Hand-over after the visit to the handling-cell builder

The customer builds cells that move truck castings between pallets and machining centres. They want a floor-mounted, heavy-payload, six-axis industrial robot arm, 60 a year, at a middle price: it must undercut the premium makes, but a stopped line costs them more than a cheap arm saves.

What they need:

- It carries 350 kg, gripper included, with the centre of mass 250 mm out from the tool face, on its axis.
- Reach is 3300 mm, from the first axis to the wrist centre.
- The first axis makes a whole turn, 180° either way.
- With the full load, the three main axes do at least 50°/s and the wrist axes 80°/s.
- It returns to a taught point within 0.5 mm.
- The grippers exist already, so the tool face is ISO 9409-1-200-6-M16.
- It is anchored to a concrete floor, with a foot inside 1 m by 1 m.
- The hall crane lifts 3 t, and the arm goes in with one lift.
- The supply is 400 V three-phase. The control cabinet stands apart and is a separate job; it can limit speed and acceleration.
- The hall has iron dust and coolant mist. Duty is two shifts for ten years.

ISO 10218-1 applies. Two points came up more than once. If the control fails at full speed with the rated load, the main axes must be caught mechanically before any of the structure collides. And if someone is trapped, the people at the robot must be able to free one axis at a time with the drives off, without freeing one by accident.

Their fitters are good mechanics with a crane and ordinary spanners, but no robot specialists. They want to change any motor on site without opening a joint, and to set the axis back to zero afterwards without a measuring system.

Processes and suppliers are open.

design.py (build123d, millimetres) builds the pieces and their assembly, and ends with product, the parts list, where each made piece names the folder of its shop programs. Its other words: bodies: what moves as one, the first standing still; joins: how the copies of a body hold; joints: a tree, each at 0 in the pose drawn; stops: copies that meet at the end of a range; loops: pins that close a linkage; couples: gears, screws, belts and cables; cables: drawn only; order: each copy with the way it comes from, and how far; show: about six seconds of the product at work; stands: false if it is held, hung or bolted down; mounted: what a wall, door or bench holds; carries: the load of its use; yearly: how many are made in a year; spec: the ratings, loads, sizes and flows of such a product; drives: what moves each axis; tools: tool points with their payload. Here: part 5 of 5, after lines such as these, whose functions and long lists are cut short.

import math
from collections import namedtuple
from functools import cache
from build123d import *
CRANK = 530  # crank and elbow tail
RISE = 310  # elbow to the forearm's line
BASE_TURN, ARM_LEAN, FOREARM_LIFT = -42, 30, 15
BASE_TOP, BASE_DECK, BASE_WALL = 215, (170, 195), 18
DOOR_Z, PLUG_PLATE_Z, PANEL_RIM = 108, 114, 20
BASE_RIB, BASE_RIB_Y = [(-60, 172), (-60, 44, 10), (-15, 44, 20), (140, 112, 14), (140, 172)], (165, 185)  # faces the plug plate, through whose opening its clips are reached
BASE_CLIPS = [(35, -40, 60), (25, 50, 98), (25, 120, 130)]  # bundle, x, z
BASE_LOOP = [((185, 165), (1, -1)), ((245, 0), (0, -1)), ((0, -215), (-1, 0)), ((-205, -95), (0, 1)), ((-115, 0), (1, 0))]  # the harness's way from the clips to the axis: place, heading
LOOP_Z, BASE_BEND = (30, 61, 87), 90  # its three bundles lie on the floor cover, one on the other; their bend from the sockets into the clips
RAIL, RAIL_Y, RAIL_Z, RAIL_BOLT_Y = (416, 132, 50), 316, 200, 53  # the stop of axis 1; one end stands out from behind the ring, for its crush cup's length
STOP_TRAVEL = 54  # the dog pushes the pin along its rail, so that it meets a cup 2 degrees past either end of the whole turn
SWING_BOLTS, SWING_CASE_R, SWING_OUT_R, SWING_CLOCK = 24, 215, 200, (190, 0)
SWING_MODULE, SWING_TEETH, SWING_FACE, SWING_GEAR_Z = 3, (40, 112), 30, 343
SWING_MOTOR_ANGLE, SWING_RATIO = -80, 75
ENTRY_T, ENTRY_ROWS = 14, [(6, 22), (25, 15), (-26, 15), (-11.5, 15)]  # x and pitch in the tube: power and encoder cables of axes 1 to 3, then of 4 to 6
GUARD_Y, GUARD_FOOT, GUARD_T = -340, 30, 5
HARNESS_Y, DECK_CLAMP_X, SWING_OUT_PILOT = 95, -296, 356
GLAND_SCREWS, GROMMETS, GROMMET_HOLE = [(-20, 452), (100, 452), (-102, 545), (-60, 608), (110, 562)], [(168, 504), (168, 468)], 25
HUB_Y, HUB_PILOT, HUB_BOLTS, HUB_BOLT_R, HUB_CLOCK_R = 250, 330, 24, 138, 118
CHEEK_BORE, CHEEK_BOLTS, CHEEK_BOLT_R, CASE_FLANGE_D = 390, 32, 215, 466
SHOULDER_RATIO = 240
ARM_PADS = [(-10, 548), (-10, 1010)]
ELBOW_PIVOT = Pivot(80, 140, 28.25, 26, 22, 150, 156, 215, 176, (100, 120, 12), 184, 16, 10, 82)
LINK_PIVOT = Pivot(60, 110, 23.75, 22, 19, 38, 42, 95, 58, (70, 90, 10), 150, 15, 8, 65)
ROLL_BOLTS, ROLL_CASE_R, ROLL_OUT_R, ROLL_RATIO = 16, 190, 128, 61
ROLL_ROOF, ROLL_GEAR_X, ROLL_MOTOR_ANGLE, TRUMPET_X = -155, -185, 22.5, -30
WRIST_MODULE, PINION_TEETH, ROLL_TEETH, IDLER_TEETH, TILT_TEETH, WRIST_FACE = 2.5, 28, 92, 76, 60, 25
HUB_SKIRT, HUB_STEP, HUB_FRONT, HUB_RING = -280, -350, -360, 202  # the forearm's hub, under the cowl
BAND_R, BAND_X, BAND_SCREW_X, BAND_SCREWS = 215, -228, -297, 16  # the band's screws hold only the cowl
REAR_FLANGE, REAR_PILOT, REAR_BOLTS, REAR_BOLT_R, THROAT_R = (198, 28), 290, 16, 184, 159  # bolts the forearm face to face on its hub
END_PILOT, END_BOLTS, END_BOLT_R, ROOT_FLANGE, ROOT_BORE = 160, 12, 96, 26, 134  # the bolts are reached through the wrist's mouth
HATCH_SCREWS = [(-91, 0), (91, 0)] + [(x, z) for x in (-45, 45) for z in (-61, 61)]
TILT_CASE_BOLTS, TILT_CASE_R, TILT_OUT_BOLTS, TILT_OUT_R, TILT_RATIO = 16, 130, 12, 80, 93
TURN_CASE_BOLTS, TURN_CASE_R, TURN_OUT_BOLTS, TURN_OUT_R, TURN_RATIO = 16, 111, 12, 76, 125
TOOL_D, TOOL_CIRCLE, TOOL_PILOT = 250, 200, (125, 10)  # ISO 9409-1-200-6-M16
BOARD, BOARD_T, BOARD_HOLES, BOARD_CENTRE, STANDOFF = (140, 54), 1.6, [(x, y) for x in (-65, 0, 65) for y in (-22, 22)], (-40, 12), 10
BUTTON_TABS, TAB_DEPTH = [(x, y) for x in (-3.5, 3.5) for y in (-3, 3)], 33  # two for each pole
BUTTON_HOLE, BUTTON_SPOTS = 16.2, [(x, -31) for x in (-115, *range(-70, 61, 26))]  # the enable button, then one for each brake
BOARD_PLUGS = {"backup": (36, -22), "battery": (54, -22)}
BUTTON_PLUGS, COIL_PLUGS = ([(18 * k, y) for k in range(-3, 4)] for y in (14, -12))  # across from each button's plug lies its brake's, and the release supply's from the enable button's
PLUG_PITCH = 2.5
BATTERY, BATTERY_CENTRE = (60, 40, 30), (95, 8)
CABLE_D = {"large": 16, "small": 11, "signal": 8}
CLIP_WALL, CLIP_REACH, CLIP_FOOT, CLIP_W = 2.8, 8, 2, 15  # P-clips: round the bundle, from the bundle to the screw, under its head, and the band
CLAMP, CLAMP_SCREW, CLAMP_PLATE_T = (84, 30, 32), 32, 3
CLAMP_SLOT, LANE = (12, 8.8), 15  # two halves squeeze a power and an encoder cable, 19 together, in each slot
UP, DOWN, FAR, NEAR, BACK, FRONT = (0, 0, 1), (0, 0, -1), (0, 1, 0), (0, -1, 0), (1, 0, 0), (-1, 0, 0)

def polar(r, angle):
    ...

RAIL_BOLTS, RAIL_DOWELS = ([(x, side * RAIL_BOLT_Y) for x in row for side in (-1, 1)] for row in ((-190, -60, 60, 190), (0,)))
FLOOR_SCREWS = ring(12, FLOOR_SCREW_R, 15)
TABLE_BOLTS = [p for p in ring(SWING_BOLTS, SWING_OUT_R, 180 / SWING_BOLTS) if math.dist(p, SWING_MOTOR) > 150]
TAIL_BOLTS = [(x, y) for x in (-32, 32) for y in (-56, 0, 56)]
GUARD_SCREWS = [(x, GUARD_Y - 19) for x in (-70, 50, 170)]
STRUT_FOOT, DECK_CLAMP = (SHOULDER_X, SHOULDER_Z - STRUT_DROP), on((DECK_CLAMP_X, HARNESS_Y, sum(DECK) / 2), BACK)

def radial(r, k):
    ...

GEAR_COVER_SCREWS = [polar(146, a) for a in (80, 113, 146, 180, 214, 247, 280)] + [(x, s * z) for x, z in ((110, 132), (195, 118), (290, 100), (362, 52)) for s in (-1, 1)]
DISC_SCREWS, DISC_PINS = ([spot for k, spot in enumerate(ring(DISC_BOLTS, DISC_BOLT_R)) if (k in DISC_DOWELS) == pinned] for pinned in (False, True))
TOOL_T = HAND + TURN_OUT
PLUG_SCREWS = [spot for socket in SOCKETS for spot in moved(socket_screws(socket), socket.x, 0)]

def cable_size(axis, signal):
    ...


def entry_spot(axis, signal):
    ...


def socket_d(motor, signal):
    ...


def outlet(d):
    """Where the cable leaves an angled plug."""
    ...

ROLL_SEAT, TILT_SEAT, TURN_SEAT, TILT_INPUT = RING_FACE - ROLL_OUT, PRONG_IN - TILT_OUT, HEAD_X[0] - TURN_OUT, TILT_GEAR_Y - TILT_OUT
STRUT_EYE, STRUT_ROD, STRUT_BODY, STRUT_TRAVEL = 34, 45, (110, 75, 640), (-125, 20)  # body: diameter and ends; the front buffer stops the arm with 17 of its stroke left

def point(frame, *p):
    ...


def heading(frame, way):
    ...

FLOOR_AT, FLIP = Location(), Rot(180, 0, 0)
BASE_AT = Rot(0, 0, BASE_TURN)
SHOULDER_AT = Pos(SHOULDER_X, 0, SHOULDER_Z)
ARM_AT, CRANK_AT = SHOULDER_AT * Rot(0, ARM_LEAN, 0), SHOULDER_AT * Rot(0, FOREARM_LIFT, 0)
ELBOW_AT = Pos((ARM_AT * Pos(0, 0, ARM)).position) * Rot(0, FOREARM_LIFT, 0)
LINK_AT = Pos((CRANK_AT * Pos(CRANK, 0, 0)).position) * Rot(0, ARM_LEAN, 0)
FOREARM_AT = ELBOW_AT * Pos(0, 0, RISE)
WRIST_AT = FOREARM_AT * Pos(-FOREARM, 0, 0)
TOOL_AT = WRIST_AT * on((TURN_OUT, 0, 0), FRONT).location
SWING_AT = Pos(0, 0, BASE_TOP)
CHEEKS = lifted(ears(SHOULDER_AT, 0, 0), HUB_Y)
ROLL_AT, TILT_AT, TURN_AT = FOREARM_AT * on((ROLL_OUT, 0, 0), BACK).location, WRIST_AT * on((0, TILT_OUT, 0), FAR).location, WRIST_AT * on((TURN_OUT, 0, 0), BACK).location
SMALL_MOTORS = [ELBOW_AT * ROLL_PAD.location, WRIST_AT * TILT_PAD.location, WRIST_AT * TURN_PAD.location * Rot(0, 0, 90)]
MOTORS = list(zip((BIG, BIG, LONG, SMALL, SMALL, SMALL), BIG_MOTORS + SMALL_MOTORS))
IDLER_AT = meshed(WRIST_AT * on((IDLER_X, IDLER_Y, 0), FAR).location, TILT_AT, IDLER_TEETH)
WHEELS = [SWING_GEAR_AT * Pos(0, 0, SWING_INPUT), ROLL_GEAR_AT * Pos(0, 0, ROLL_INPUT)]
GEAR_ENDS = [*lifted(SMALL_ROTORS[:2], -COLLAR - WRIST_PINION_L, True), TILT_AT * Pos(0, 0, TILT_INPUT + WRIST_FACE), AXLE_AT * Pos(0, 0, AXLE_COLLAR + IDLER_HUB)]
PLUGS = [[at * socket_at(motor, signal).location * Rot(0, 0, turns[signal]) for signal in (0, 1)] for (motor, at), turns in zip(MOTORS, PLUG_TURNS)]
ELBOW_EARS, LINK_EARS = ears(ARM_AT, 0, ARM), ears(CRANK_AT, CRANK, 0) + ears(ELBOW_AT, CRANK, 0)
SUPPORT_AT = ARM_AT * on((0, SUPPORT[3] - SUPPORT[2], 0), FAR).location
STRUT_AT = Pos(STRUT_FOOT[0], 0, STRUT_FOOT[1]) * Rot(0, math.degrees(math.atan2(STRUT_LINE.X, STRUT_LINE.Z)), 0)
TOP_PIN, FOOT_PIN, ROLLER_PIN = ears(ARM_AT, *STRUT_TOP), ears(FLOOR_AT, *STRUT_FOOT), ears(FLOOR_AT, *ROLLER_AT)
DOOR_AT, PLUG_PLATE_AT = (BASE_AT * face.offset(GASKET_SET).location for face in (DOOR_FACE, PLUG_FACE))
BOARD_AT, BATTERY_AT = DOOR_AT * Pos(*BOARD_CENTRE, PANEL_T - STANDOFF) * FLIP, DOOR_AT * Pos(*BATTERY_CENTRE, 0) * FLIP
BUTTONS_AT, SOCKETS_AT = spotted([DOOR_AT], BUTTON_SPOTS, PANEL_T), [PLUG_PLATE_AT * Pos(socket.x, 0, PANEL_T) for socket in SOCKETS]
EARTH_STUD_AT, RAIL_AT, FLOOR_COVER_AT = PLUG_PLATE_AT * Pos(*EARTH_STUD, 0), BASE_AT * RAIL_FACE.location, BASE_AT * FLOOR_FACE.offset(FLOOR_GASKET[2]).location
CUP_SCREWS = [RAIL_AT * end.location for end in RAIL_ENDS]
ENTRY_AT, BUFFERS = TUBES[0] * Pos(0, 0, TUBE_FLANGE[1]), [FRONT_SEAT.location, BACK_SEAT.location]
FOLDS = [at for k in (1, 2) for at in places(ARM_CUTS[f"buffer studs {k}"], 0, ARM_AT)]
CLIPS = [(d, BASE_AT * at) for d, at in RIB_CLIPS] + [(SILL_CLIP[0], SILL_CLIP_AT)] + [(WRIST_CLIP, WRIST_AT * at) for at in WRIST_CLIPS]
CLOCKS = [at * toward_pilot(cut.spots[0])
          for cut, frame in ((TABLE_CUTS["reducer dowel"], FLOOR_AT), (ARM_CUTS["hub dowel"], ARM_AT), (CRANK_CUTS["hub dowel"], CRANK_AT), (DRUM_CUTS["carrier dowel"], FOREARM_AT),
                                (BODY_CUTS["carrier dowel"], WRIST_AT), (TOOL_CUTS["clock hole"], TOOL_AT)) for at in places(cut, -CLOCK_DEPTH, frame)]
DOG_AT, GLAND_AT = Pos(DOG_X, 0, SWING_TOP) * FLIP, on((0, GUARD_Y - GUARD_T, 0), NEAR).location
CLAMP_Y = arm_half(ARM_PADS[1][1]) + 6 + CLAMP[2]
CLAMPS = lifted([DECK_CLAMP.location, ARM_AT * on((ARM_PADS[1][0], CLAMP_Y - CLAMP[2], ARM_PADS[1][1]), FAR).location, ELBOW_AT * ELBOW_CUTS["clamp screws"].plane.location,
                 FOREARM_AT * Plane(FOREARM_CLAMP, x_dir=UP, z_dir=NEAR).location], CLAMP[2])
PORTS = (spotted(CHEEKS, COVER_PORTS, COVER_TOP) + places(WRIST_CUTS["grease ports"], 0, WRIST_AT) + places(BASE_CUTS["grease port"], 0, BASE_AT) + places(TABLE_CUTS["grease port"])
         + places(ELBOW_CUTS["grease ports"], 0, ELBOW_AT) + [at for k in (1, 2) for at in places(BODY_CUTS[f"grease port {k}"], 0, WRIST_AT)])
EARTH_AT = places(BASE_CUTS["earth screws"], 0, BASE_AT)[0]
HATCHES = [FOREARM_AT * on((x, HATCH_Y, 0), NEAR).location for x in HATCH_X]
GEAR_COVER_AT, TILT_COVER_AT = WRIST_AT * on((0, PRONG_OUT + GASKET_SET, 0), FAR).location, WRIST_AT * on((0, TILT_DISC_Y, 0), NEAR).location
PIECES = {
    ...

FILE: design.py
    **{name: {"bought": f"ISO4762 {size}", "finish": "blackened steel"} for size, names in {
        "M4x6": ["Battery screw"], "M4x8": ["Socket screw"], "M6x12": ["Hatch screw", "Clip screw"], "M6x16": ["Tube screw"], "M6x20": ["Gear cover screw"], "M6x30": ["Entry screw"],
        "M8x16": ["Guard screw", "Earth screw"], "M8x20": ["Gear screw"], "M8x25": ["Earth stud", "Wheel screw", "Link cap screw", "Elbow cap screw", "Small motor screw"], "M8x30": ["Tilt motor screw"], "M8x35": ["Cup screw"], "M8x45": ["Turn case bolt"], "M8x80": ["Clamp screw"],
        "M10x30": ["Disc screw", "Tilt case bolt"], "M10x35": ["Tool flange bolt"],
        "M12x25": ["Pin screw"], "M12x40": ["Roll case bolt"], "M12x50": ["Forearm hub bolt"], "M12x60": ["Swing case bolt", "Wrist body bolt", "Rail bolt"], "M12x130": ["Large motor screw"],
        "M16x45": ["Dog screw"], "M16x55": ["Bracket screw"], "M16x65": ["Cheek bolt"], "M16x80": ["Stud bolt"], "M16x90": ["Turntable bolt", "Hub bolt"], "M20x100": ["Weight bolt"]}.items() for name in names},
}


# ================================================================ bodies
def each(k, *names):
    return [f"{name}-{k}" for name in names]


def many(name, count, group=1):
    """The group-th run of count copies."""
    return [f"{name}-{k + 1}" for k in range(count * (group - 1), count * group)]


def motor_name(axis):
    return ("Large", axis) if axis <= 3 else ("Small", axis - 3)


def motor_parts(axis, *parts):
    word, k = ("Long", 1) if axis == 3 else motor_name(axis)
    return each(k, *[f"{word} motor {part}" for part in parts])


def motor_bolts(axis):
    word, k = {5: ("Tilt", 1), 6: ("Small", 2)}.get(axis, motor_name(axis))
    return many(f"{word} motor screw", 4, k)


def motor_plugs(axis):
    word, k = motor_name(axis)
    return [f"{word} power plug-{k}", f"Encoder plug-{axis}"]


def motor_fixed(axis):
    return motor_parts(axis, "stator", "brake", "encoder") + motor_bolts(axis) + motor_plugs(axis)


def rotor(axis):
    return motor_parts(axis, "rotor", "key")


def in_ears(word, pivot, k):
    return [c for part in ("seal", "bearing cup", "shim", "cap") for c in many(f"{word} {part}", 2, k)] + many(f"{word} cap screw", 2 * pivot.screws, k)


def on_pin(word, k):
    return [f"{word} pin-{k}"] + [c for part in ("spacer", "bearing cone", "end plate") for c in many(f"{word} {part}", 2, k)] + many(f"{word} plate screw", 6, k)


def clamp_set(k):
    return many("Cable clamp", 2, k) + [f"Clamp plate-{k}"] + many("Clamp screw", 2, k)


def pin_ends(k):
    return many("Pin washer", 2, k) + many("Pin screw", 2, k)


CHEEK_RUNS = [many("Cheek bolt", 2 * CHEEK_BOLTS - 1)[:CHEEK_BOLTS - 1], many("Cheek bolt", 2 * CHEEK_BOLTS - 1)[CHEEK_BOLTS - 1:]]
BODIES = {
    "base": ["Base-1"],
    "stop pin": ["Stop pin-1"],
    "turntable": each(1, "Turntable", "Swing reducer carrier", "Swing dog", "Guide tube", "Stop bracket", "Roller pin", "Stop roller", "Motor guard", "Gland plate", "Mastering stud", "Stud bolt", "Balancer foot pin")
    + many("Turntable bolt", len(TABLE_BOLTS)) + many("Dog screw", 4) + many("Dog dowel", 2) + many("Entry screw", 4) + many("Bracket screw", len(TAIL_BOLTS)) + pin_ends(2) + pin_ends(3) + many("Arm buffer", 2)
    + each(1, "Carrier dowel", "Tube liner", "Cable entry", "Grommet", "Encoder grommet") + ["Middle clip-3", "Clip screw-4"] + many("Disc dowel", 4)
    + many("Guard screw", len(GUARD_SCREWS)) + many("Gland screw", len(GLAND_SCREWS)) + many("Motor mount", 3) + many("Mount seal", 3) + motor_fixed(1) + motor_fixed(2) + motor_fixed(3)
    + [c for k in (1, 2) for c in each(k, "Shoulder reducer case", "Shoulder O-ring", "Reducer cover", "Motor disc")] + CHEEK_RUNS[0] + CHEEK_RUNS[1] + many("Disc screw", 2 * len(DISC_SCREWS)) + many("Grease plug", 4)
    + ["Grease plug-8"] + each(1, "Turntable O-ring", "Tube O-ring") + many("Pilot O-ring", 5) + clamp_set(1),
    "swing gear": each(1, "Swing reducer centre gear", "Swing wheel") + many("Wheel screw", 6),
    "rotor 1": rotor(1) + ["Swing pinion-1"] + each(7, "Pin washer", "Pin screw"),
    "lower arm": each(1, "Lower arm", "Shoulder reducer carrier", "Support bearing outer ring", "Balancer top pin") + many("Hub bolt", HUB_BOLTS) + pin_ends(1) + clamp_set(2) + in_ears("Elbow", ELBOW_PIVOT, 1)
    + ["Carrier dowel-2"] + many("Linkage buffer", 4),
    "rotor 2": rotor(2) + ["Shoulder reducer input-1"],
    "crank": each(1, "Crank", "Counterweight", "Support bearing inner ring") + ["Shoulder reducer carrier-2", "Carrier dowel-3"] + many("Hub bolt", HUB_BOLTS, 2) + many("Weight dowel", 2) + many("Weight bolt", 4) + in_ears("Link", LINK_PIVOT, 1),
    "rotor 3": rotor(3) + ["Shoulder reducer input-2"],
    "balancer tube": ["Balancer tube-1"],
    "balancer rod": ["Balancer rod-1"],
    "rear link": ["Rear link-1"] + on_pin("Link", 1) + on_pin("Link", 2),
    "elbow": each(1, "Elbow housing", "Elbow plug", "Roll reducer case", "Roll O-ring", "Motor O-ring") + ["Tube seal-2"] + many("Grease plug", 2, 5) + clamp_set(3) + on_pin("Elbow", 1) + in_ears("Link", LINK_PIVOT, 2) + many("Roll case bolt", ROLL_BOLTS) + motor_fixed(4),
    "roll gear": each(1, "Roll reducer centre gear", "Roll wheel") + many("Wheel screw", 6, 2),
    "rotor 4": rotor(4) + each(1, "Wrist pinion", "Gear washer", "Gear screw"),
    "forearm": each(1, "Forearm", "Forearm hub", "Roll reducer carrier", "Wrist housing", "Wrist dowel", "Tilt reducer case", "Tilt O-ring", "Idler axle", "Idler spacer", "Gear gasket", "Gear cover")
    + each(1, "Hub O-ring", "Forearm dowel", "Cowl", "Small clip") + ["Carrier dowel-4", "Clip screw-5"] + many("Forearm bolt", REAR_BOLTS) + clamp_set(4)
    + each(2, "Guide tube", "Tube O-ring", "Motor O-ring") + many("Tube screw", 4) + many("Forearm hub bolt", ROLL_BOLTS) + many("Band screw", BAND_SCREWS) + many("Hatch cover", 2) + many("Hatch screw", 2 * len(HATCH_SCREWS)) + many("Wrist bolt", END_BOLTS)
    + many("Tilt case bolt", TILT_CASE_BOLTS) + many("Idler bearing inner ring", 2) + each(4, "Gear washer", "Gear screw") + many("Gear cover screw", len(GEAR_COVER_SCREWS)) + many("Grease plug", 2, 3) + motor_fixed(5),
    "tilt gear": each(1, "Tilt reducer input", "Tilt reducer key", "Tilt gear") + each(3, "Gear washer", "Gear screw"),
    "idler": ["Idler-1"] + many("Idler bearing outer ring", 2),
    "rotor 5": rotor(5) + each(2, "Wrist pinion", "Gear washer", "Gear screw"),
    "wrist": each(1, "Wrist body", "Tilt reducer carrier", "Tilt cover", "Turn seal", "Turn reducer case", "Turn O-ring") + many("Wrist body bolt", TILT_OUT_BOLTS) + many("Tilt cover screw", 4) + many("Turn case bolt", TURN_CASE_BOLTS) + many("Grease plug", 2, 6) + motor_fixed(6)
    + ["Carrier dowel-5", "Small clip-2", "Clip screw-6"],
    "rotor 6": rotor(6) + ["Turn reducer input-1"],
    "flange": each(1, "Tool flange", "Turn reducer carrier") + many("Tool flange bolt", TURN_OUT_BOLTS) + ["Carrier dowel-6"],
}
PRESSED = [
    *[(c, "Door-1") for c in many("Standoff", len(BOARD_HOLES))], ("Tube seal-1", "Base-1"), ("Tube seal-2", "Elbow housing-1"), ("Turn seal-1", "Wrist body-1"), *zip(many("Mount seal", 3), many("Motor mount", 3)),
    ("Support bearing inner ring-1", "Crank-1"), *[(c, "Crank-1") for c in many("Weight dowel", 2)], ("Wrist dowel-1", "Wrist housing-1"),
    ("Idler axle-1", "Wrist housing-1"), *[(c, "Idler-1") for c in many("Idler bearing outer ring", 2)],
    *zip(many("Carrier dowel", 6), each(1, "Turntable", "Lower arm", "Crank", "Forearm hub", "Wrist body", "Tool flange")), *[(c, "Turntable-1") for c in many("Dog dowel", 2)], *[(c, "Base-1") for c in many("Rail dowel", 2)], ("Forearm dowel-1", "Forearm hub-1"),
    *[(c, f"Reducer cover-{k}") for k in (1, 2) for c in [f"Motor disc-{k}", *many("Disc dowel", 2, k)]],
    *[pair for word, k, fork in (("Elbow", 1, "Lower arm-1"), ("Link", 1, "Crank-1"), ("Link", 2, "Elbow housing-1"))
      for pair in [*[(c, f"{word} pin-{k}") for c in many(f"{word} bearing cone", 2, k)], *[(c, fork) for c in many(f"{word} seal", 2, k)]]],
]


# ================================================================ joints and drives
def hinge(name, carrier, moves, frame, way=UP, **more):
    return {"name": name, "type": "hinge", "on": carrier, "moves": moves, "at": point(frame, 0, 0, 0), "axis": heading(frame, way)} | more


def geared(follows, drive, ratio, between, **more):
    return {"follows": follows, "drive": drive, "ratio": ratio, "between": between} | more


def drive(axis, rated, peak, speed):
    return {"joint": f"axis {axis}", "by": motor_parts(axis, "stator", "rotor"), "rated": rated, "peak": peak, "speed": speed, "brake": True}


# The controller also keeps axis 2 less axis 3 between -45 and 73, so each reaches its ends only with the other moved
# The linkage buffers are met a degree past those limits. Each buffer takes an overrun at full speed with the rated load before any castings meet:
#   axis 2, one buffer at each end: 3.1 kJ in 25 of stroke, against 2.9 forward (gravity included) and 2.5 back;
#   the linkage, a pair at each end: 3.2 kJ in 32; axis 3's roller: 3.4 kJ in 32; against 2.4 each.
JOINTS = [
    hinge("axis 1", "base", "turntable", SWING_AT, range=[BASE_TURN + 90 - 180, BASE_TURN + 90 + 180]),
    hinge("axis 2", "turntable", "lower arm", SHOULDER_AT, NEAR, range=[ARM_LEAN - 60, ARM_LEAN + 75], after={"axis 3": 23}),
    hinge("axis 3", "turntable", "crank", SHOULDER_AT, NEAR, range=[FOREARM_LIFT - 30, FOREARM_LIFT + 110], after={"axis 2": 70}),
    hinge("elbow", "lower arm", "elbow", ELBOW_AT, NEAR),
    hinge("link", "crank", "rear link", LINK_AT, NEAR),
    hinge("axis 4", "elbow", "forearm", ROLL_AT, range=[-200, 200]),
    hinge("axis 5", "forearm", "wrist", TILT_AT, range=[-120, 120]),
    hinge("axis 6", "wrist", "flange", TURN_AT, range=[-360, 360]),
    hinge("balancer swing", "turntable", "balancer tube", STRUT_AT, NEAR),
    {"name": "stop pin", "type": "slide", "on": "base", "moves": "stop pin", "at": point(RAIL_AT, 0, 0, RAIL[2] / 2), "axis": heading(RAIL_AT, BACK), "range": [-STOP_TRAVEL, STOP_TRAVEL]},  # free: the dog takes it along
    {"name": "balancer stroke", "type": "slide", "on": "balancer tube", "moves": "balancer rod", "at": point(STRUT_AT, 0, 0, STRUT_BODY[2]), "axis": heading(STRUT_AT, UP), "range": list(STRUT_TRAVEL)},
    hinge("swing gear", "turntable", "swing gear", WHEELS[0]),
    hinge("roll gear", "elbow", "roll gear", WHEELS[1]),
    hinge("tilt gear", "forearm", "tilt gear", TILT_AT * Pos(0, 0, TILT_INPUT)),
    hinge("idler", "forearm", "idler", IDLER_AT),
    *[hinge(f"rotor {k + 1}", carrier, f"rotor {k + 1}", at) for k, (carrier, (_, at)) in enumerate(zip(("turntable", "turntable", "turntable", "elbow", "forearm", "wrist"), MOTORS))],
]
COUPLES = [
    geared("swing gear", "axis 1", SWING_RATIO, each(1, "Swing reducer centre gear", "Swing reducer carrier"), unit=True),
    geared("rotor 1", "swing gear", -SWING_TEETH[1] / SWING_TEETH[0], each(1, "Swing pinion", "Swing wheel")),
    geared("rotor 2", "axis 2", SHOULDER_RATIO, each(1, "Shoulder reducer input", "Shoulder reducer carrier"), unit=True),
    geared("rotor 3", "axis 3", -SHOULDER_RATIO, each(2, "Shoulder reducer input", "Shoulder reducer carrier"), unit=True),
    geared("roll gear", "axis 4", ROLL_RATIO, each(1, "Roll reducer centre gear", "Roll reducer carrier"), unit=True),
    geared("rotor 4", "roll gear", -ROLL_TEETH / PINION_TEETH, each(1, "Wrist pinion", "Roll wheel")),
    geared("tilt gear", "axis 5", TILT_RATIO, each(1, "Tilt reducer input", "Tilt reducer carrier"), unit=True),
    geared("idler", "tilt gear", -TILT_TEETH / IDLER_TEETH, each(1, "Idler", "Tilt gear")),
    geared("rotor 5", "idler", IDLER_TEETH / PINION_TEETH, ["Wrist pinion-2", "Idler-1"]),
    geared("rotor 6", "axis 6", TURN_RATIO, each(1, "Turn reducer input", "Turn reducer carrier"), unit=True),
]


# ================================================================ order of assembly
def put(copies, frame=FLOOR_AT, way=UP, travel=150):
    return {"put": [copies] if isinstance(copies, str) else copies, "from": heading(frame, way), "travel": travel}


def led(copies, frame, *moves):
    return {"put": [copies] if isinstance(copies, str) else copies, "path": [point(Rot(frame.orientation), *move) for move in moves]}


def first(*copies):
    return {"put": list(copies)}


def group(name, *steps):
    return {"group": name, "steps": list(steps)}


def whole_motor(axis):
    return motor_parts(axis, "stator", "rotor", "key", "brake", "encoder")


def whole_reducer(word, k, *more):
    return each(k, *[f"{word} reducer {part}" for part in ("case", "carrier", *more)])


def both_sides(name, k, frames, travel=120):
    return [put(copy, frame, UP, travel) for copy, frame in zip(many(name, 2, k), frames)]


def pivot_steps(word, pivot, k, frames):
    """Once the hub lies between its ears, the pin slides in with its near side on; the far plate's screws draw the far cone home."""
    pin, name = f"{word} pin-{k}", f"{word.lower()} pin {k}"
    near, far = ([put(f"{word} spacer-{n}", frame), put(each(n, f"{word} bearing cup", f"{word} bearing cone"), frame), put(f"{word} end plate-{n}", frame), put(many(f"{word} plate screw", 3, n), frame)]
                 for n, frame in zip((2 * k - 1, 2 * k), frames))
    steps = [group(name, first(pin), *near), put(f"@{name}", frames[0], UP, 2 * pivot.ear_out + 20), *far]
    for n, frame in zip((2 * k - 1, 2 * k), frames):
        steps += [put(f"{word} shim-{n}", frame), put(f"{word} cap-{n}", frame), put(many(f"{word} cap screw", pivot.screws, n), frame)]
    return steps


def pin_steps(pin, k, frames, travel):
    return [put(pin, frames[0], UP, travel), *both_sides("Pin washer", k, frames, 40), *both_sides("Pin screw", k, frames, 40)]


def clamp_steps(k, travel=150):
    at = CLAMPS[k - 1]
    return [*[put(copy, at, UP, travel) for copy in clamp_set(k)[:3]], put(many("Clamp screw", 2, k), at, UP, travel)]


def clip_steps(k, copy):
    return [put(copy, CLIPS[k - 1][1], UP, 50), put(f"Clip screw-{k}", CLIPS[k - 1][1], UP, 50)]


def clock_step(k):
    return put(f"Carrier dowel-{k}", CLOCKS[k - 1], UP, 40)


def port(k, travel=40):
    return put(f"Grease plug-{k}", PORTS[k - 1], UP, travel)


def gear_end(k):
    return [put(f"Gear washer-{k}", GEAR_ENDS[k - 1]), put(f"Gear screw-{k}", GEAR_ENDS[k - 1])]


def plug_steps(axis):
    return [put(copy, frame, UP, 40) for copy, frame in zip(motor_plugs(axis), PLUGS[axis - 1])]


def shoulder_steps(k):
    at = CHEEKS[k - 1]
    stud = [put("Mastering stud-1", at), put("Stud bolt-1", at)] if k == 1 else []
    return [put(whole_reducer("Shoulder", k, "input"), at), put(many("Hub bolt", HUB_BOLTS, k), at), put(f"Shoulder O-ring-{k}", at), put(f"Reducer cover-{k}", at), put(CHEEK_RUNS[k - 1], at), *stud,
            put(f"Pilot O-ring-{k + 3}", at), put(many("Disc dowel", 2, k), at), put(f"Motor disc-{k}", at), put(many("Disc screw", len(DISC_SCREWS), k), at), put(many("Grease plug", 2, k), at), put(f"Pilot O-ring-{k + 1}", at),
            group(f"mount {k + 1}", first(f"Motor mount-{k + 1}"), put(f"Mount seal-{k + 1}", at, DOWN)), put(f"@mount {k + 1}", at),
            put(whole_motor(k + 1), at), put(motor_bolts(k + 1), at, UP, 300), *plug_steps(k + 1)]


# The balancer is pinned empty and charged last. Each pivot's two shims are faced to the measured gap, less what its fork and bearings give under their preload:
# in all 0.55 at the elbow (10 kN), 0.3 at the elbow's tail and 0.05 at the crank (7 kN each).
# Lower arm, crank and link hang strapped together in a hoist until both shoulder reducers are bolted.
# The harness is drawn in before the clamps and panels close, and the gear cavities are filled before their plugs go in
ORDER = [
    first("Base-1"), put("Tube seal-1"), port(7), put("Earth lock washer-2", EARTH_AT), put("Earth screw-1", EARTH_AT),
    group("rail", first("Stop rail-1"), put(many("Crush cup", 2)), *both_sides("Cup screw", 1, CUP_SCREWS, 60)), put(many("Rail dowel", 2)), put("Stop pin-1"), put("@rail"), put(many("Rail bolt", len(RAIL_BOLTS))),
    *clip_steps(1, "Large clip-1"), *clip_steps(2, "Middle clip-1"), *clip_steps(3, "Middle clip-2"),
    group("door", first("Door-1"), put(many("Standoff", len(BOARD_HOLES)), DOOR_AT), *[put(each(k + 1, "Button body", "Button cap"), DOOR_AT) for k in range(len(BUTTON_SPOTS))], put(many("Button nut", len(BUTTON_SPOTS)), DOOR_AT, DOWN),
          put("Brake board-1", BOARD_AT), put(many("Board screw", len(BOARD_HOLES)), BOARD_AT), put("Battery-1", BATTERY_AT), put(many("Battery screw", 2), BATTERY_AT)),
    group("plug plate", first("Plug plate-1"), put(each(1, "Power socket", "Wrist socket", "Signal socket"), PLUG_PLATE_AT), put(many("Socket screw", len(PLUG_SCREWS)), PLUG_PLATE_AT), put("Earth stud-1", PLUG_PLATE_AT, DOWN),
          put("Earth lock washer-1", PLUG_PLATE_AT), put("Earth nut-1", PLUG_PLATE_AT)),
    put("Door gasket-1", DOOR_AT), put("@door", DOOR_AT), put(many("Panel screw", 6), DOOR_AT),
    put("Plug gasket-1", PLUG_PLATE_AT), put("@plug plate", PLUG_PLATE_AT), put(many("Panel screw", 6, 2), PLUG_PLATE_AT),
    put("Floor gasket-1", way=DOWN), put("Floor cover-1", way=DOWN), put(many("Floor screw", len(FLOOR_SCREWS)), way=DOWN),
    put("Swing O-ring-1"), put(whole_reducer("Swing", 1, "centre gear")), put(many("Swing case bolt", SWING_BOLTS)), put("Swing wheel-1"), put(many("Wheel screw", 6)),
    group("turntable", first("Turntable-1"), clock_step(1), put(many("Dog dowel", 2), DOG_AT), put("Swing dog-1", DOG_AT), put(many("Dog screw", 4), DOG_AT)), put("Turntable O-ring-1"), put("@turntable"),
    put(many("Turntable bolt", len(TABLE_BOLTS)), travel=100), port(8), put("Tube O-ring-1"), put("Guide tube-1", travel=300), put("Tube liner-1", travel=300), put("Cable entry-1"), put(many("Entry screw", 4)),
    *clamp_steps(1), *clip_steps(4, "Middle clip-3"), put("Pilot O-ring-1"),
    group("mount 1", first("Motor mount-1"), put("Mount seal-1", way=DOWN)),
    group("swing drive", first(*whole_motor(1)), put("@mount 1", way=DOWN), put("Swing pinion-1", way=DOWN, travel=200), put("Pin washer-7", way=DOWN), put("Pin screw-7", way=DOWN)),
    put("@swing drive", travel=300), put(motor_bolts(1), travel=400), plug_steps(1)[0], led("Encoder plug-1", FLOOR_AT, (-11, 0, 0), (0, 90, 0), (0, 0, 200)),

    put("Stop bracket-1"), put(many("Bracket screw", len(TAIL_BOLTS))), put("Stop roller-1"), *pin_steps("Roller pin-1", 3, ROLLER_PIN, 300), *both_sides("Arm buffer", 1, BUFFERS, 50),
    put(each(1, "Balancer tube", "Balancer rod"), STRUT_AT, UP, 200), *pin_steps("Balancer foot pin-1", 2, FOOT_PIN, 450),
    group("crank", first("Crank-1"), clock_step(3), put(each(1, "Support bearing outer ring", "Support bearing inner ring"), SUPPORT_AT, DOWN),
          *[put(f"Link seal-{k + 1}", LINK_EARS[k]) for k in (0, 1)], put("Rear link-1", LINK_AT, UP, 250), *pivot_steps("Link", LINK_PIVOT, 1, LINK_EARS[:2])),
    group("arm", first("Lower arm-1"), clock_step(2), *[put(many("Linkage buffer", 2, k), FOLDS[2 * k - 1], UP, 120) for k in (1, 2)], *both_sides("Elbow seal", 1, ELBOW_EARS), put("@crank", SUPPORT_AT, UP, 400)),
    put("@arm", ARM_AT, UP, 1200), *shoulder_steps(1), *shoulder_steps(2), *pin_steps("Balancer top pin-1", 1, TOP_PIN, 450),
    group("roll reducer", first(*whole_reducer("Roll", 1, "centre gear")), put("Roll O-ring-1", ROLL_AT), put("Roll wheel-1", ROLL_AT), put(many("Wheel screw", 6, 2), ROLL_AT)),
    group("roll motor", first(*whole_motor(4)), put("Wrist pinion-1", SMALL_MOTORS[0], DOWN), *gear_end(1)),
    group("elbow", first("Elbow housing-1"), *both_sides("Link seal", 2, LINK_EARS[2:]), put("Tube seal-2", ROLL_AT, DOWN), put("@roll reducer", ROLL_AT, DOWN), put(many("Roll case bolt", ROLL_BOLTS), ROLL_AT, DOWN),
          put("Motor O-ring-1", SMALL_MOTORS[0]), put("@roll motor", SMALL_MOTORS[0], UP, 100), put(motor_bolts(4), SMALL_MOTORS[0], UP, 40), *plug_steps(4), port(9), port(10), put("Elbow plug-1", way=NEAR)),
    put("@elbow", ARM_AT, UP, 450), *pivot_steps("Elbow", ELBOW_PIVOT, 1, ELBOW_EARS), *pivot_steps("Link", LINK_PIVOT, 2, LINK_EARS[2:]),
    group("hub", first("Forearm hub-1"), clock_step(4), put("Forearm dowel-1", ROLL_AT, DOWN)), put("Hub O-ring-1", ROLL_AT, DOWN), put("@hub", ROLL_AT, DOWN), put(many("Forearm hub bolt", ROLL_BOLTS), ROLL_AT, DOWN),
    put("Tube O-ring-2", ROLL_AT, DOWN), put("Guide tube-2", ROLL_AT, DOWN, 300), put(many("Tube screw", 4), ROLL_AT, DOWN),
    put("Forearm-1", ROLL_AT, DOWN), put(many("Forearm bolt", REAR_BOLTS), ROLL_AT, DOWN), put("Cowl-1", ROLL_AT, DOWN, 1100),
    *[put(f"Band screw-{k + 1}", FOREARM_AT * radial(BAND_R, k).location, UP, 20) for k in range(BAND_SCREWS)],
    group("flange", first("Tool flange-1"), clock_step(6)),
    group("hand", first("Wrist body-1"), clock_step(5), put("Turn seal-1", SMALL_MOTORS[2]), put("Turn O-ring-1", TOOL_AT), put(whole_reducer("Turn", 1, "input"), TOOL_AT), put(many("Turn case bolt", TURN_CASE_BOLTS), TOOL_AT),
          put("@flange", TOOL_AT), put(many("Tool flange bolt", TURN_OUT_BOLTS), TOOL_AT), put("Tilt cover-1", TILT_COVER_AT), put(many("Tilt cover screw", 4), TILT_COVER_AT),
          put(whole_motor(6), SMALL_MOTORS[2]), put(motor_bolts(6), SMALL_MOTORS[2], UP, 300), *plug_steps(6), port(11), port(12)),
    group("tilt motor", first(*whole_motor(5)), put("Wrist pinion-2", SMALL_MOTORS[1], DOWN), *gear_end(2)),
    group("idler", first("Idler-1"), put(each(1, "Idler bearing outer ring", "Idler bearing inner ring"), IDLER_AT, DOWN), put("Idler spacer-1", IDLER_AT), put(each(2, "Idler bearing outer ring", "Idler bearing inner ring"), IDLER_AT)),
    group("wrist", first("Wrist housing-1"), put("Wrist dowel-1", WRIST_AT, BACK), put(many("Grease plug", 2, 3), TILT_AT, DOWN), put("Tilt O-ring-1", TILT_AT, DOWN), put(whole_reducer("Tilt", 1, "input", "key"), TILT_AT, DOWN),
          put(many("Tilt case bolt", TILT_CASE_BOLTS), TILT_AT, DOWN)),
    put("@wrist", FOREARM_AT, FRONT), led(many("Wrist bolt", END_BOLTS), FOREARM_AT, (-280, 0, 0), (0, -350, 0)), put("@hand", TILT_AT, DOWN, 300), put(many("Wrist body bolt", TILT_OUT_BOLTS), TILT_AT),
    put("Motor O-ring-2", TILT_AT, DOWN, 400), put("@tilt motor", TILT_AT, DOWN, 400), put(motor_bolts(5), TILT_AT, DOWN, 350),
    led("Encoder plug-5", WRIST_AT, (12, 0, 0), (0, 55, 0), (200, 0, 0)), put(motor_plugs(5)[0], WRIST_AT, BACK, 200), *clip_steps(5, "Small clip-1"), *clip_steps(6, "Small clip-2"),
    put("Tilt gear-1", TILT_AT), *gear_end(3), put("Idler axle-1", TILT_AT), put("@idler", TILT_AT), *gear_end(4),
    put("Gear gasket-1", TILT_AT), put("Gear cover-1", TILT_AT), put(many("Gear cover screw", len(GEAR_COVER_SCREWS)), TILT_AT),
    put(many("Weight dowel", 2), CRANK_AT, BACK), put("Counterweight-1", CRANK_AT, BACK), put(many("Weight bolt", 4), CRANK_AT, BACK),
    *clamp_steps(2), *clamp_steps(3), *clamp_steps(4, 300),
    put(many("Hatch cover", 2), HATCHES[0]), put(many("Hatch screw", 2 * len(HATCH_SCREWS)), HATCHES[0]),
    group("guard", first("Motor guard-1"), put("Gland plate-1", GLAND_AT), put(many("Gland screw", len(GLAND_SCREWS)), GLAND_AT), put(each(1, "Grommet", "Encoder grommet"), GLAND_AT)),
    put("@guard", GLAND_AT, UP, 60), put(many("Guard screw", len(GUARD_SCREWS)), travel=30),
]


# ================================================================ harness
def stop(body, frame, at, way):
    return [body, point(frame, *at), heading(frame, way)]


def into_plug(axis, signal):
    body = ("turntable", "turntable", "turntable", "elbow", "forearm", "wrist")[axis - 1]
    return stop(body, PLUGS[axis - 1][signal], outlet(socket_d(MOTORS[axis - 1][0], signal)), FRONT)


def in_bundle(axis, signal, d, frame):
    """Where a cable lies in a bundle that runs along the frame's y: three power cables, or six encoder cables, round its centre."""
    x, z = polar((d - cable_size(axis, signal)) / 2, 60 * axis if signal else 90 + 120 * axis)
    return frame * Pos(x, 0, z)


def paired(axis, signal, clip):
    """A motor's two cables, one over the other in a clip."""
    d, frame = CLIPS[clip]
    return frame * Pos(0, 0, CLIP_WALL + (d - CABLE_D["signal"] / 2 if signal else cable_size(axis, 0) / 2))


def from_socket(axis, signal):
    """From the base's socket through its clip, round the dome in a loose loop and up through axis 1.
    From the clip to the tube's cable entry it has 1.35 m or more to twist in: 135 degrees a metre, where its torsion-rated cable bears 180."""
    k, (x, y) = 2 if signal else axis > 3, entry_spot(axis, signal)
    along, (d, clip), (_, clip_x, clip_z) = 15 * (axis - 3.5) if signal else 20 * ((axis - 1) % 3 - 1), CLIPS[k], BASE_CLIPS[k]
    way = [((clip_x - BASE_BEND, BASE_RIB_Y[1] + d / 2 + BASE_BEND), (0, -1)), *BASE_LOOP]
    bend, *loop = [BASE_AT * Plane((*at, z), x_dir=UP, z_dir=(-dy, dx, 0)).location for (at, (dx, dy)), z in zip(way, [(PLUG_PLATE_Z + clip_z) / 2, clip_z] + [LOOP_Z[k]] * len(BASE_LOOP))]
    return [stop("base", SOCKETS_AT[k], (along, 0, -22), DOWN), *[stop("base", in_bundle(axis, signal, d, frame), (0, 0, 0), FAR) for frame in (bend, clip * Pos(0, 0, d / 2 + CLIP_WALL), *loop)],
            stop("base", FLOOR_AT, (x, y, BASE_DECK[0]), UP), stop("turntable", ENTRY_AT, (x, y, ENTRY_T), UP)]


# body, frame, place, heading, and the way that the three pairs lie side by side
ARM_WAY = [("turntable", FLOOR_AT, (-95, 60, 505), (-1, 0.5, 0.3), (0.4, 1, 0)), ("turntable", DECK_CLAMP.location, (0, 0, CLAMP[2]), FAR, BACK), ("lower arm", ARM_AT, (0, HARNESS_Y, 40), UP, FAR),
           ("lower arm", ARM_AT, (-25, HARNESS_Y, 490), UP, FAR), ("lower arm", ARM_AT, (-25, 192, 645), (0, 1, 0.8), BACK), ("lower arm", ARM_AT, (-12, CLAMP_Y, 830), UP, BACK),
           ("lower arm", ARM_AT, (ARM_PADS[1][0], CLAMP_Y, ARM_PADS[1][1]), UP, BACK), ("elbow", ELBOW_AT, (130, 262, 130), (0.7, -0.1, 1), (1, 0, -0.7))]
ROLL_WAY = [("elbow", ELBOW_AT, (262, 178, 236), (0, -1, 0.3), BACK), ("elbow", CLAMPS[2], (0, 0, 0), FAR, FRONT), ("elbow", ELBOW_AT, (TRUMPET_X - 10, 0, RISE), FRONT, NEAR), ("forearm", FOREARM_AT, (HUB_FRONT - 20, 0, 0), FRONT, NEAR),
            ("forearm", CLAMPS[3], (0, 0, 0), FAR, BACK)]


def lane(stations, axis, signal):
    stops = []
    for body, frame, at, way, across in stations:
        way, across = Vector(way).normalized(), Vector(across).normalized()
        stops.append(stop(body, frame, Vector(at) + across * LANE * (axis - 5) + way.cross(across) * (5.5 if signal else -4), way))
    return stops


def to_tilt_motor(signal):
    return [stop("forearm", WRIST_AT, at, way) for at, way in ([((490, 26, -38), (-1, 0, -0.7)), ((430, 34, -72), FRONT)], [((490, 22, -8), (-1, -0.4, 0))])[signal]]


def tilt_loop(signal):
    """Longest with the wrist straight; at 120 degrees it bows out beside motor 6, between its two clips."""
    return [stop("forearm", WRIST_AT, (490, 22 - 12 * signal, 28), (-1, -0.35, 0.35)), stop("forearm", paired(6, signal, 4), (0, 0, 0), FAR), stop("forearm", WRIST_AT, (190, -80 - 10 * signal, 56), (-1, -0.15, -0.3)),
            stop("wrist", paired(6, signal, 5), (0, 0, 0), FAR), stop("wrist", WRIST_AT, (-158, -78 - 8 * signal, 68 + 4 * signal), (0, 0.8, 1.7)), stop("wrist", WRIST_AT, (-90, -26 * signal, 96), BACK)]


def route(axis, signal):
    s, table, way = signal, lambda at, way: stop("turntable", FLOOR_AT, at, way), from_socket(axis, signal)
    if axis > 3:
        way += lane(ARM_WAY + ROLL_WAY * (axis > 4), axis, s) + {4: [stop("elbow", ELBOW_AT, (215 + 50 * s, 235, 290), UP)], 5: to_tilt_motor(s), 6: tilt_loop(s)}[axis]
    elif axis == 1:
        way += [table((-50, -90 - 14 * s, 500), (-0.7, -1, 0.1)), table((-114 + 10 * s, -224 - 44 * s, 580), UP)]
    elif axis == 2:
        x, z = GROMMETS[s]
        way += [table((95, -30 + 20 * s, 492 - 20 * s), (1, -0.6, 0)), table((x, -200, z - 24), (0, -1, 0.2)), table((x, GUARD_Y, z), NEAR), table((x - 75, GUARD_Y - 66, z + 34), (-1, 0, 0.4)),
                table((-130, GUARD_Y - 66, 636 - 30 * s), (-1, -0.1, 0.6)), table((-310 - 20 * s, -470, 770), (-0.5, -0.6, 0.6))]
    else:
        way += [table((14 + 14 * s, 110, 490), FAR), stop("turntable", paired(3, s, 3), (0, 0, 0), FAR), table((-90, 470 + 14 * s, 530), (-0.7, 0.2, 0.7)), table((-310 - 20 * s, 520, 770), (-0.5, 0.6, 0.6))]
    return way + [into_plug(axis, s)]


def lead(d, finish, *stops):
    return {"d": d, "finish": finish, "through": list(stops)}


def jumper(d, colour, start, end, reach):
    """A short lead that arches between two terminals on the inside of a panel."""
    (a, out), b = (Vector(start[1]), Vector(start[2])), Vector(end[1])
    return lead(d, f"{colour} rubber", start, stop("base", FLOOR_AT, (a + b) / 2 + out * reach, b - a - out * out.dot(b - a)), end)


# The board's two-core leads: release supply, brakes 1 to 6, backup; each with its socket and its place there.
PAIR_ENDS = [(0, -44), (0, -38), (0, -32), (0, -26), (1, -24), (1, -18), (1, -12), (2, -20)]
# A span that crosses a joint is cut long enough for the whole range, and the panels' leads for the panel to be laid aside; they are drawn without that slack
CABLES = [
    *[lead(cable_size(axis, signal), {2: "white rubber", 6: "grey rubber"}.get(axis, "black rubber"), *route(axis, signal)) for axis in range(1, 7) for signal in (0, 1)],
    *[lead(4.5, "grey rubber", stop("base", BOARD_AT, (*plug, BOARD_T), UP), stop("base", BASE_AT, (-150 - 4 * (7 - k), 150 + 4 * (7 - k), 62), (1, 1, 0)), *[stop("base", BASE_AT, (0, 300, 56), BACK)] * (socket == 2), stop("base", SOCKETS_AT[socket], (x, 12, -22), UP))
      for k, (plug, (socket, x)) in enumerate(zip([*COIL_PLUGS, BOARD_PLUGS["backup"]], PAIR_ENDS))],
    *[lead(2, f"{colour} rubber", stop("base", BATTERY_AT, (-20, 6 * side, BATTERY[2]), UP), stop("base", BOARD_AT * Pos(1.25 * side, 0, 0), (*BOARD_PLUGS["battery"], BOARD_T), DOWN)) for side, colour in ((-1, "red"), (1, "black"))],
    *[jumper(1.6, "blue", stop("base", button, (*tab, -TAB_DEPTH), DOWN), stop("base", BOARD_AT, (x + PLUG_PITCH * (pin - 1.5), y, BOARD_T), DOWN), 28)
      for button, (x, y) in zip(BUTTONS_AT, BUTTON_PLUGS) for pin, tab in enumerate(BUTTON_TABS)],
    *[jumper(d, "green", stop("base", EARTH_STUD_AT, (0, 0, -8), DOWN), stop("base", SOCKETS_AT[k], (x, y, -22), UP), 36) for k, x, y, d in ((0, 8, 12, 7), (1, -26, -12, 5))],
    lead(7, "green rubber", stop("base", EARTH_STUD_AT, (7, 0, -5), (1, 0, -0.8)), stop("base", EARTH_AT, (-6.5, 0, 4), BACK)),
]

product = {
    "name": "Six-axis robot",
    "yearly": 60,
    "pieces": PIECES,
    "bodies": BODIES,
    "joins": [[a, b, "press"] for a, b in PRESSED],
    "joints": JOINTS,
    "loops": [{"between": ["rear link", "elbow"], "at": point(ELBOW_AT, CRANK, 0, 0), "axis": list(NEAR)},
              {"between": ["balancer rod", "lower arm"], "at": point(TOP_PIN[0], 0, 0, 0), "axis": list(NEAR)}],
    "couples": COUPLES,
    "stops": [{"joint": "stop pin", "at": side * STOP_TRAVEL, "between": ["Stop pin-1", cup]} for side, cup in zip((-1, 1), many("Crush cup", 2))],
    # At the joint: the motor's torque times the whole ratio, at 85% efficiency, and no more than the reducer's rating; its peak is 2.5 times that.
    # The rear link takes the forearm's moment off axis 2. With balancer, counterweight and the payload 250 beyond the flange, axis 2 holds 7800 N m at most and axis 3 8800;
    # at 75 degrees a second (3000 rpm) that takes 12 and 13.6 kW of their motors. At rest the same load tilts axis 1 by 29.3 kN m and axis 4 by 9.5.
    # With the rated load the controller holds axes 1 to 3 to 1.1 rad/s2, and axis 1 to 59 degrees a second beyond 2400 of reach:
    # the tilt then stays under 41.6 kN m on axis 1 and 14.6 on axis 4. The peaks are for an emergency stop; axis 3's puts 20.4 on axis 4, within its momentary rating.
    # The forearm's 16 bolts, tightened to 40 kN, take 6 kN of the tilt each at rest, 10 at the controller's limit and 14 at axis 3's peak.
    "drives": [drive(1, 8000, 20000, 80), drive(2, 9000, 22500, 75), drive(3, 9000, 22500, 75), drive(4, 2400, 6000, 90), drive(5, 2250, 5600, 90), drive(6, 1200, 3000, 140)],
    "tools": [{"on": "Tool flange-1", "at": point(TOOL_AT, 0, 0, TOOL_T), "payload_kg": 350}],
    # The controller stands in a cabinet of its own (400 V, three phases, 30 kVA); its three cables end at the power, wrist and signal sockets.
    # 400 V: six servo drives, each by its own cable to the motor's power plug.
    #   Axes 1 and 2: 24 A, axis 3: 30 A, all 55 A at peak; 4 x 6 mm2, d 16; nine of the power socket's ten 70 A poles.
    #   Axes 4 to 6: 9 A, 27 A at peak; 4 x 1.5 mm2, d 11; the wrist socket's nine 40 A poles.
    # 24 V, 8 A: each drive has a two-channel output of its own for its brake (1.3 A large, 0.8 A small), by two 10 A poles and the brake pair of its power cable.
    #   Both leads of each coil are tapped at the socket and go to a plug of their own on the brake board, where a 33 V suppressor lies across them, so that the brake closes in 0.05 s.
    #   No two brakes share a return: while the buttons are open, nothing on the board joins one pair to another, to the release supply or to the battery.
    # 24 V, release: floating, and dead unless the cabinet's key switch stands at "release", which also opens the stop circuit; by two 10 A poles of the power socket.
    #   On the brake board it passes a 3 A fuse; then plus and minus each pass a pole of the enable button, a pole of one axis's button and a blocking diode.
    # 5 V, 1.2 A: each drive feeds and reads its encoder and winding sensor through the signal socket and a d 8 cable.
    # 3.6 V, 0.3 mA: the battery, through the board's diode and the signal socket, keeps the encoders' turn counts.
    # Earth: the stud on the plug plate, to the base's own screw, the earth contacts of both motor sockets and each power cable's earth core.
    # Stop: two channels in the cabinet and pendant brake the motors, then take the drives' torque off and open all six brake outputs.
    "cables": CABLES,
    "order": ORDER,
    "show": [{"move": {"axis 1": 45, "axis 2": 70, "axis 3": 50, "axis 5": -60}, "seconds": 1.5},
             {"move": {"axis 2": 35, "axis 3": 15, "axis 6": 180}, "seconds": 1},
             {"move": {"axis 1": -70, "axis 2": 50, "axis 3": 20, "axis 4": 110, "axis 5": 65, "axis 6": -180}, "seconds": 2},
             {"move": {f"axis {k}": 0 for k in range(1, 7)}, "seconds": 1.5}],
    "carries": [{"on": ["Tool flange-1"], "newtons": 3430}],
    "stands": False,  # it is anchored to the floor, inside a fence
    "mounted": ["Base-1"],
    "spec": {"grams": 2400000, "volts": 400, "mates": [["Tool flange-1", f"PCD {TOOL_CIRCLE}"]]},
}
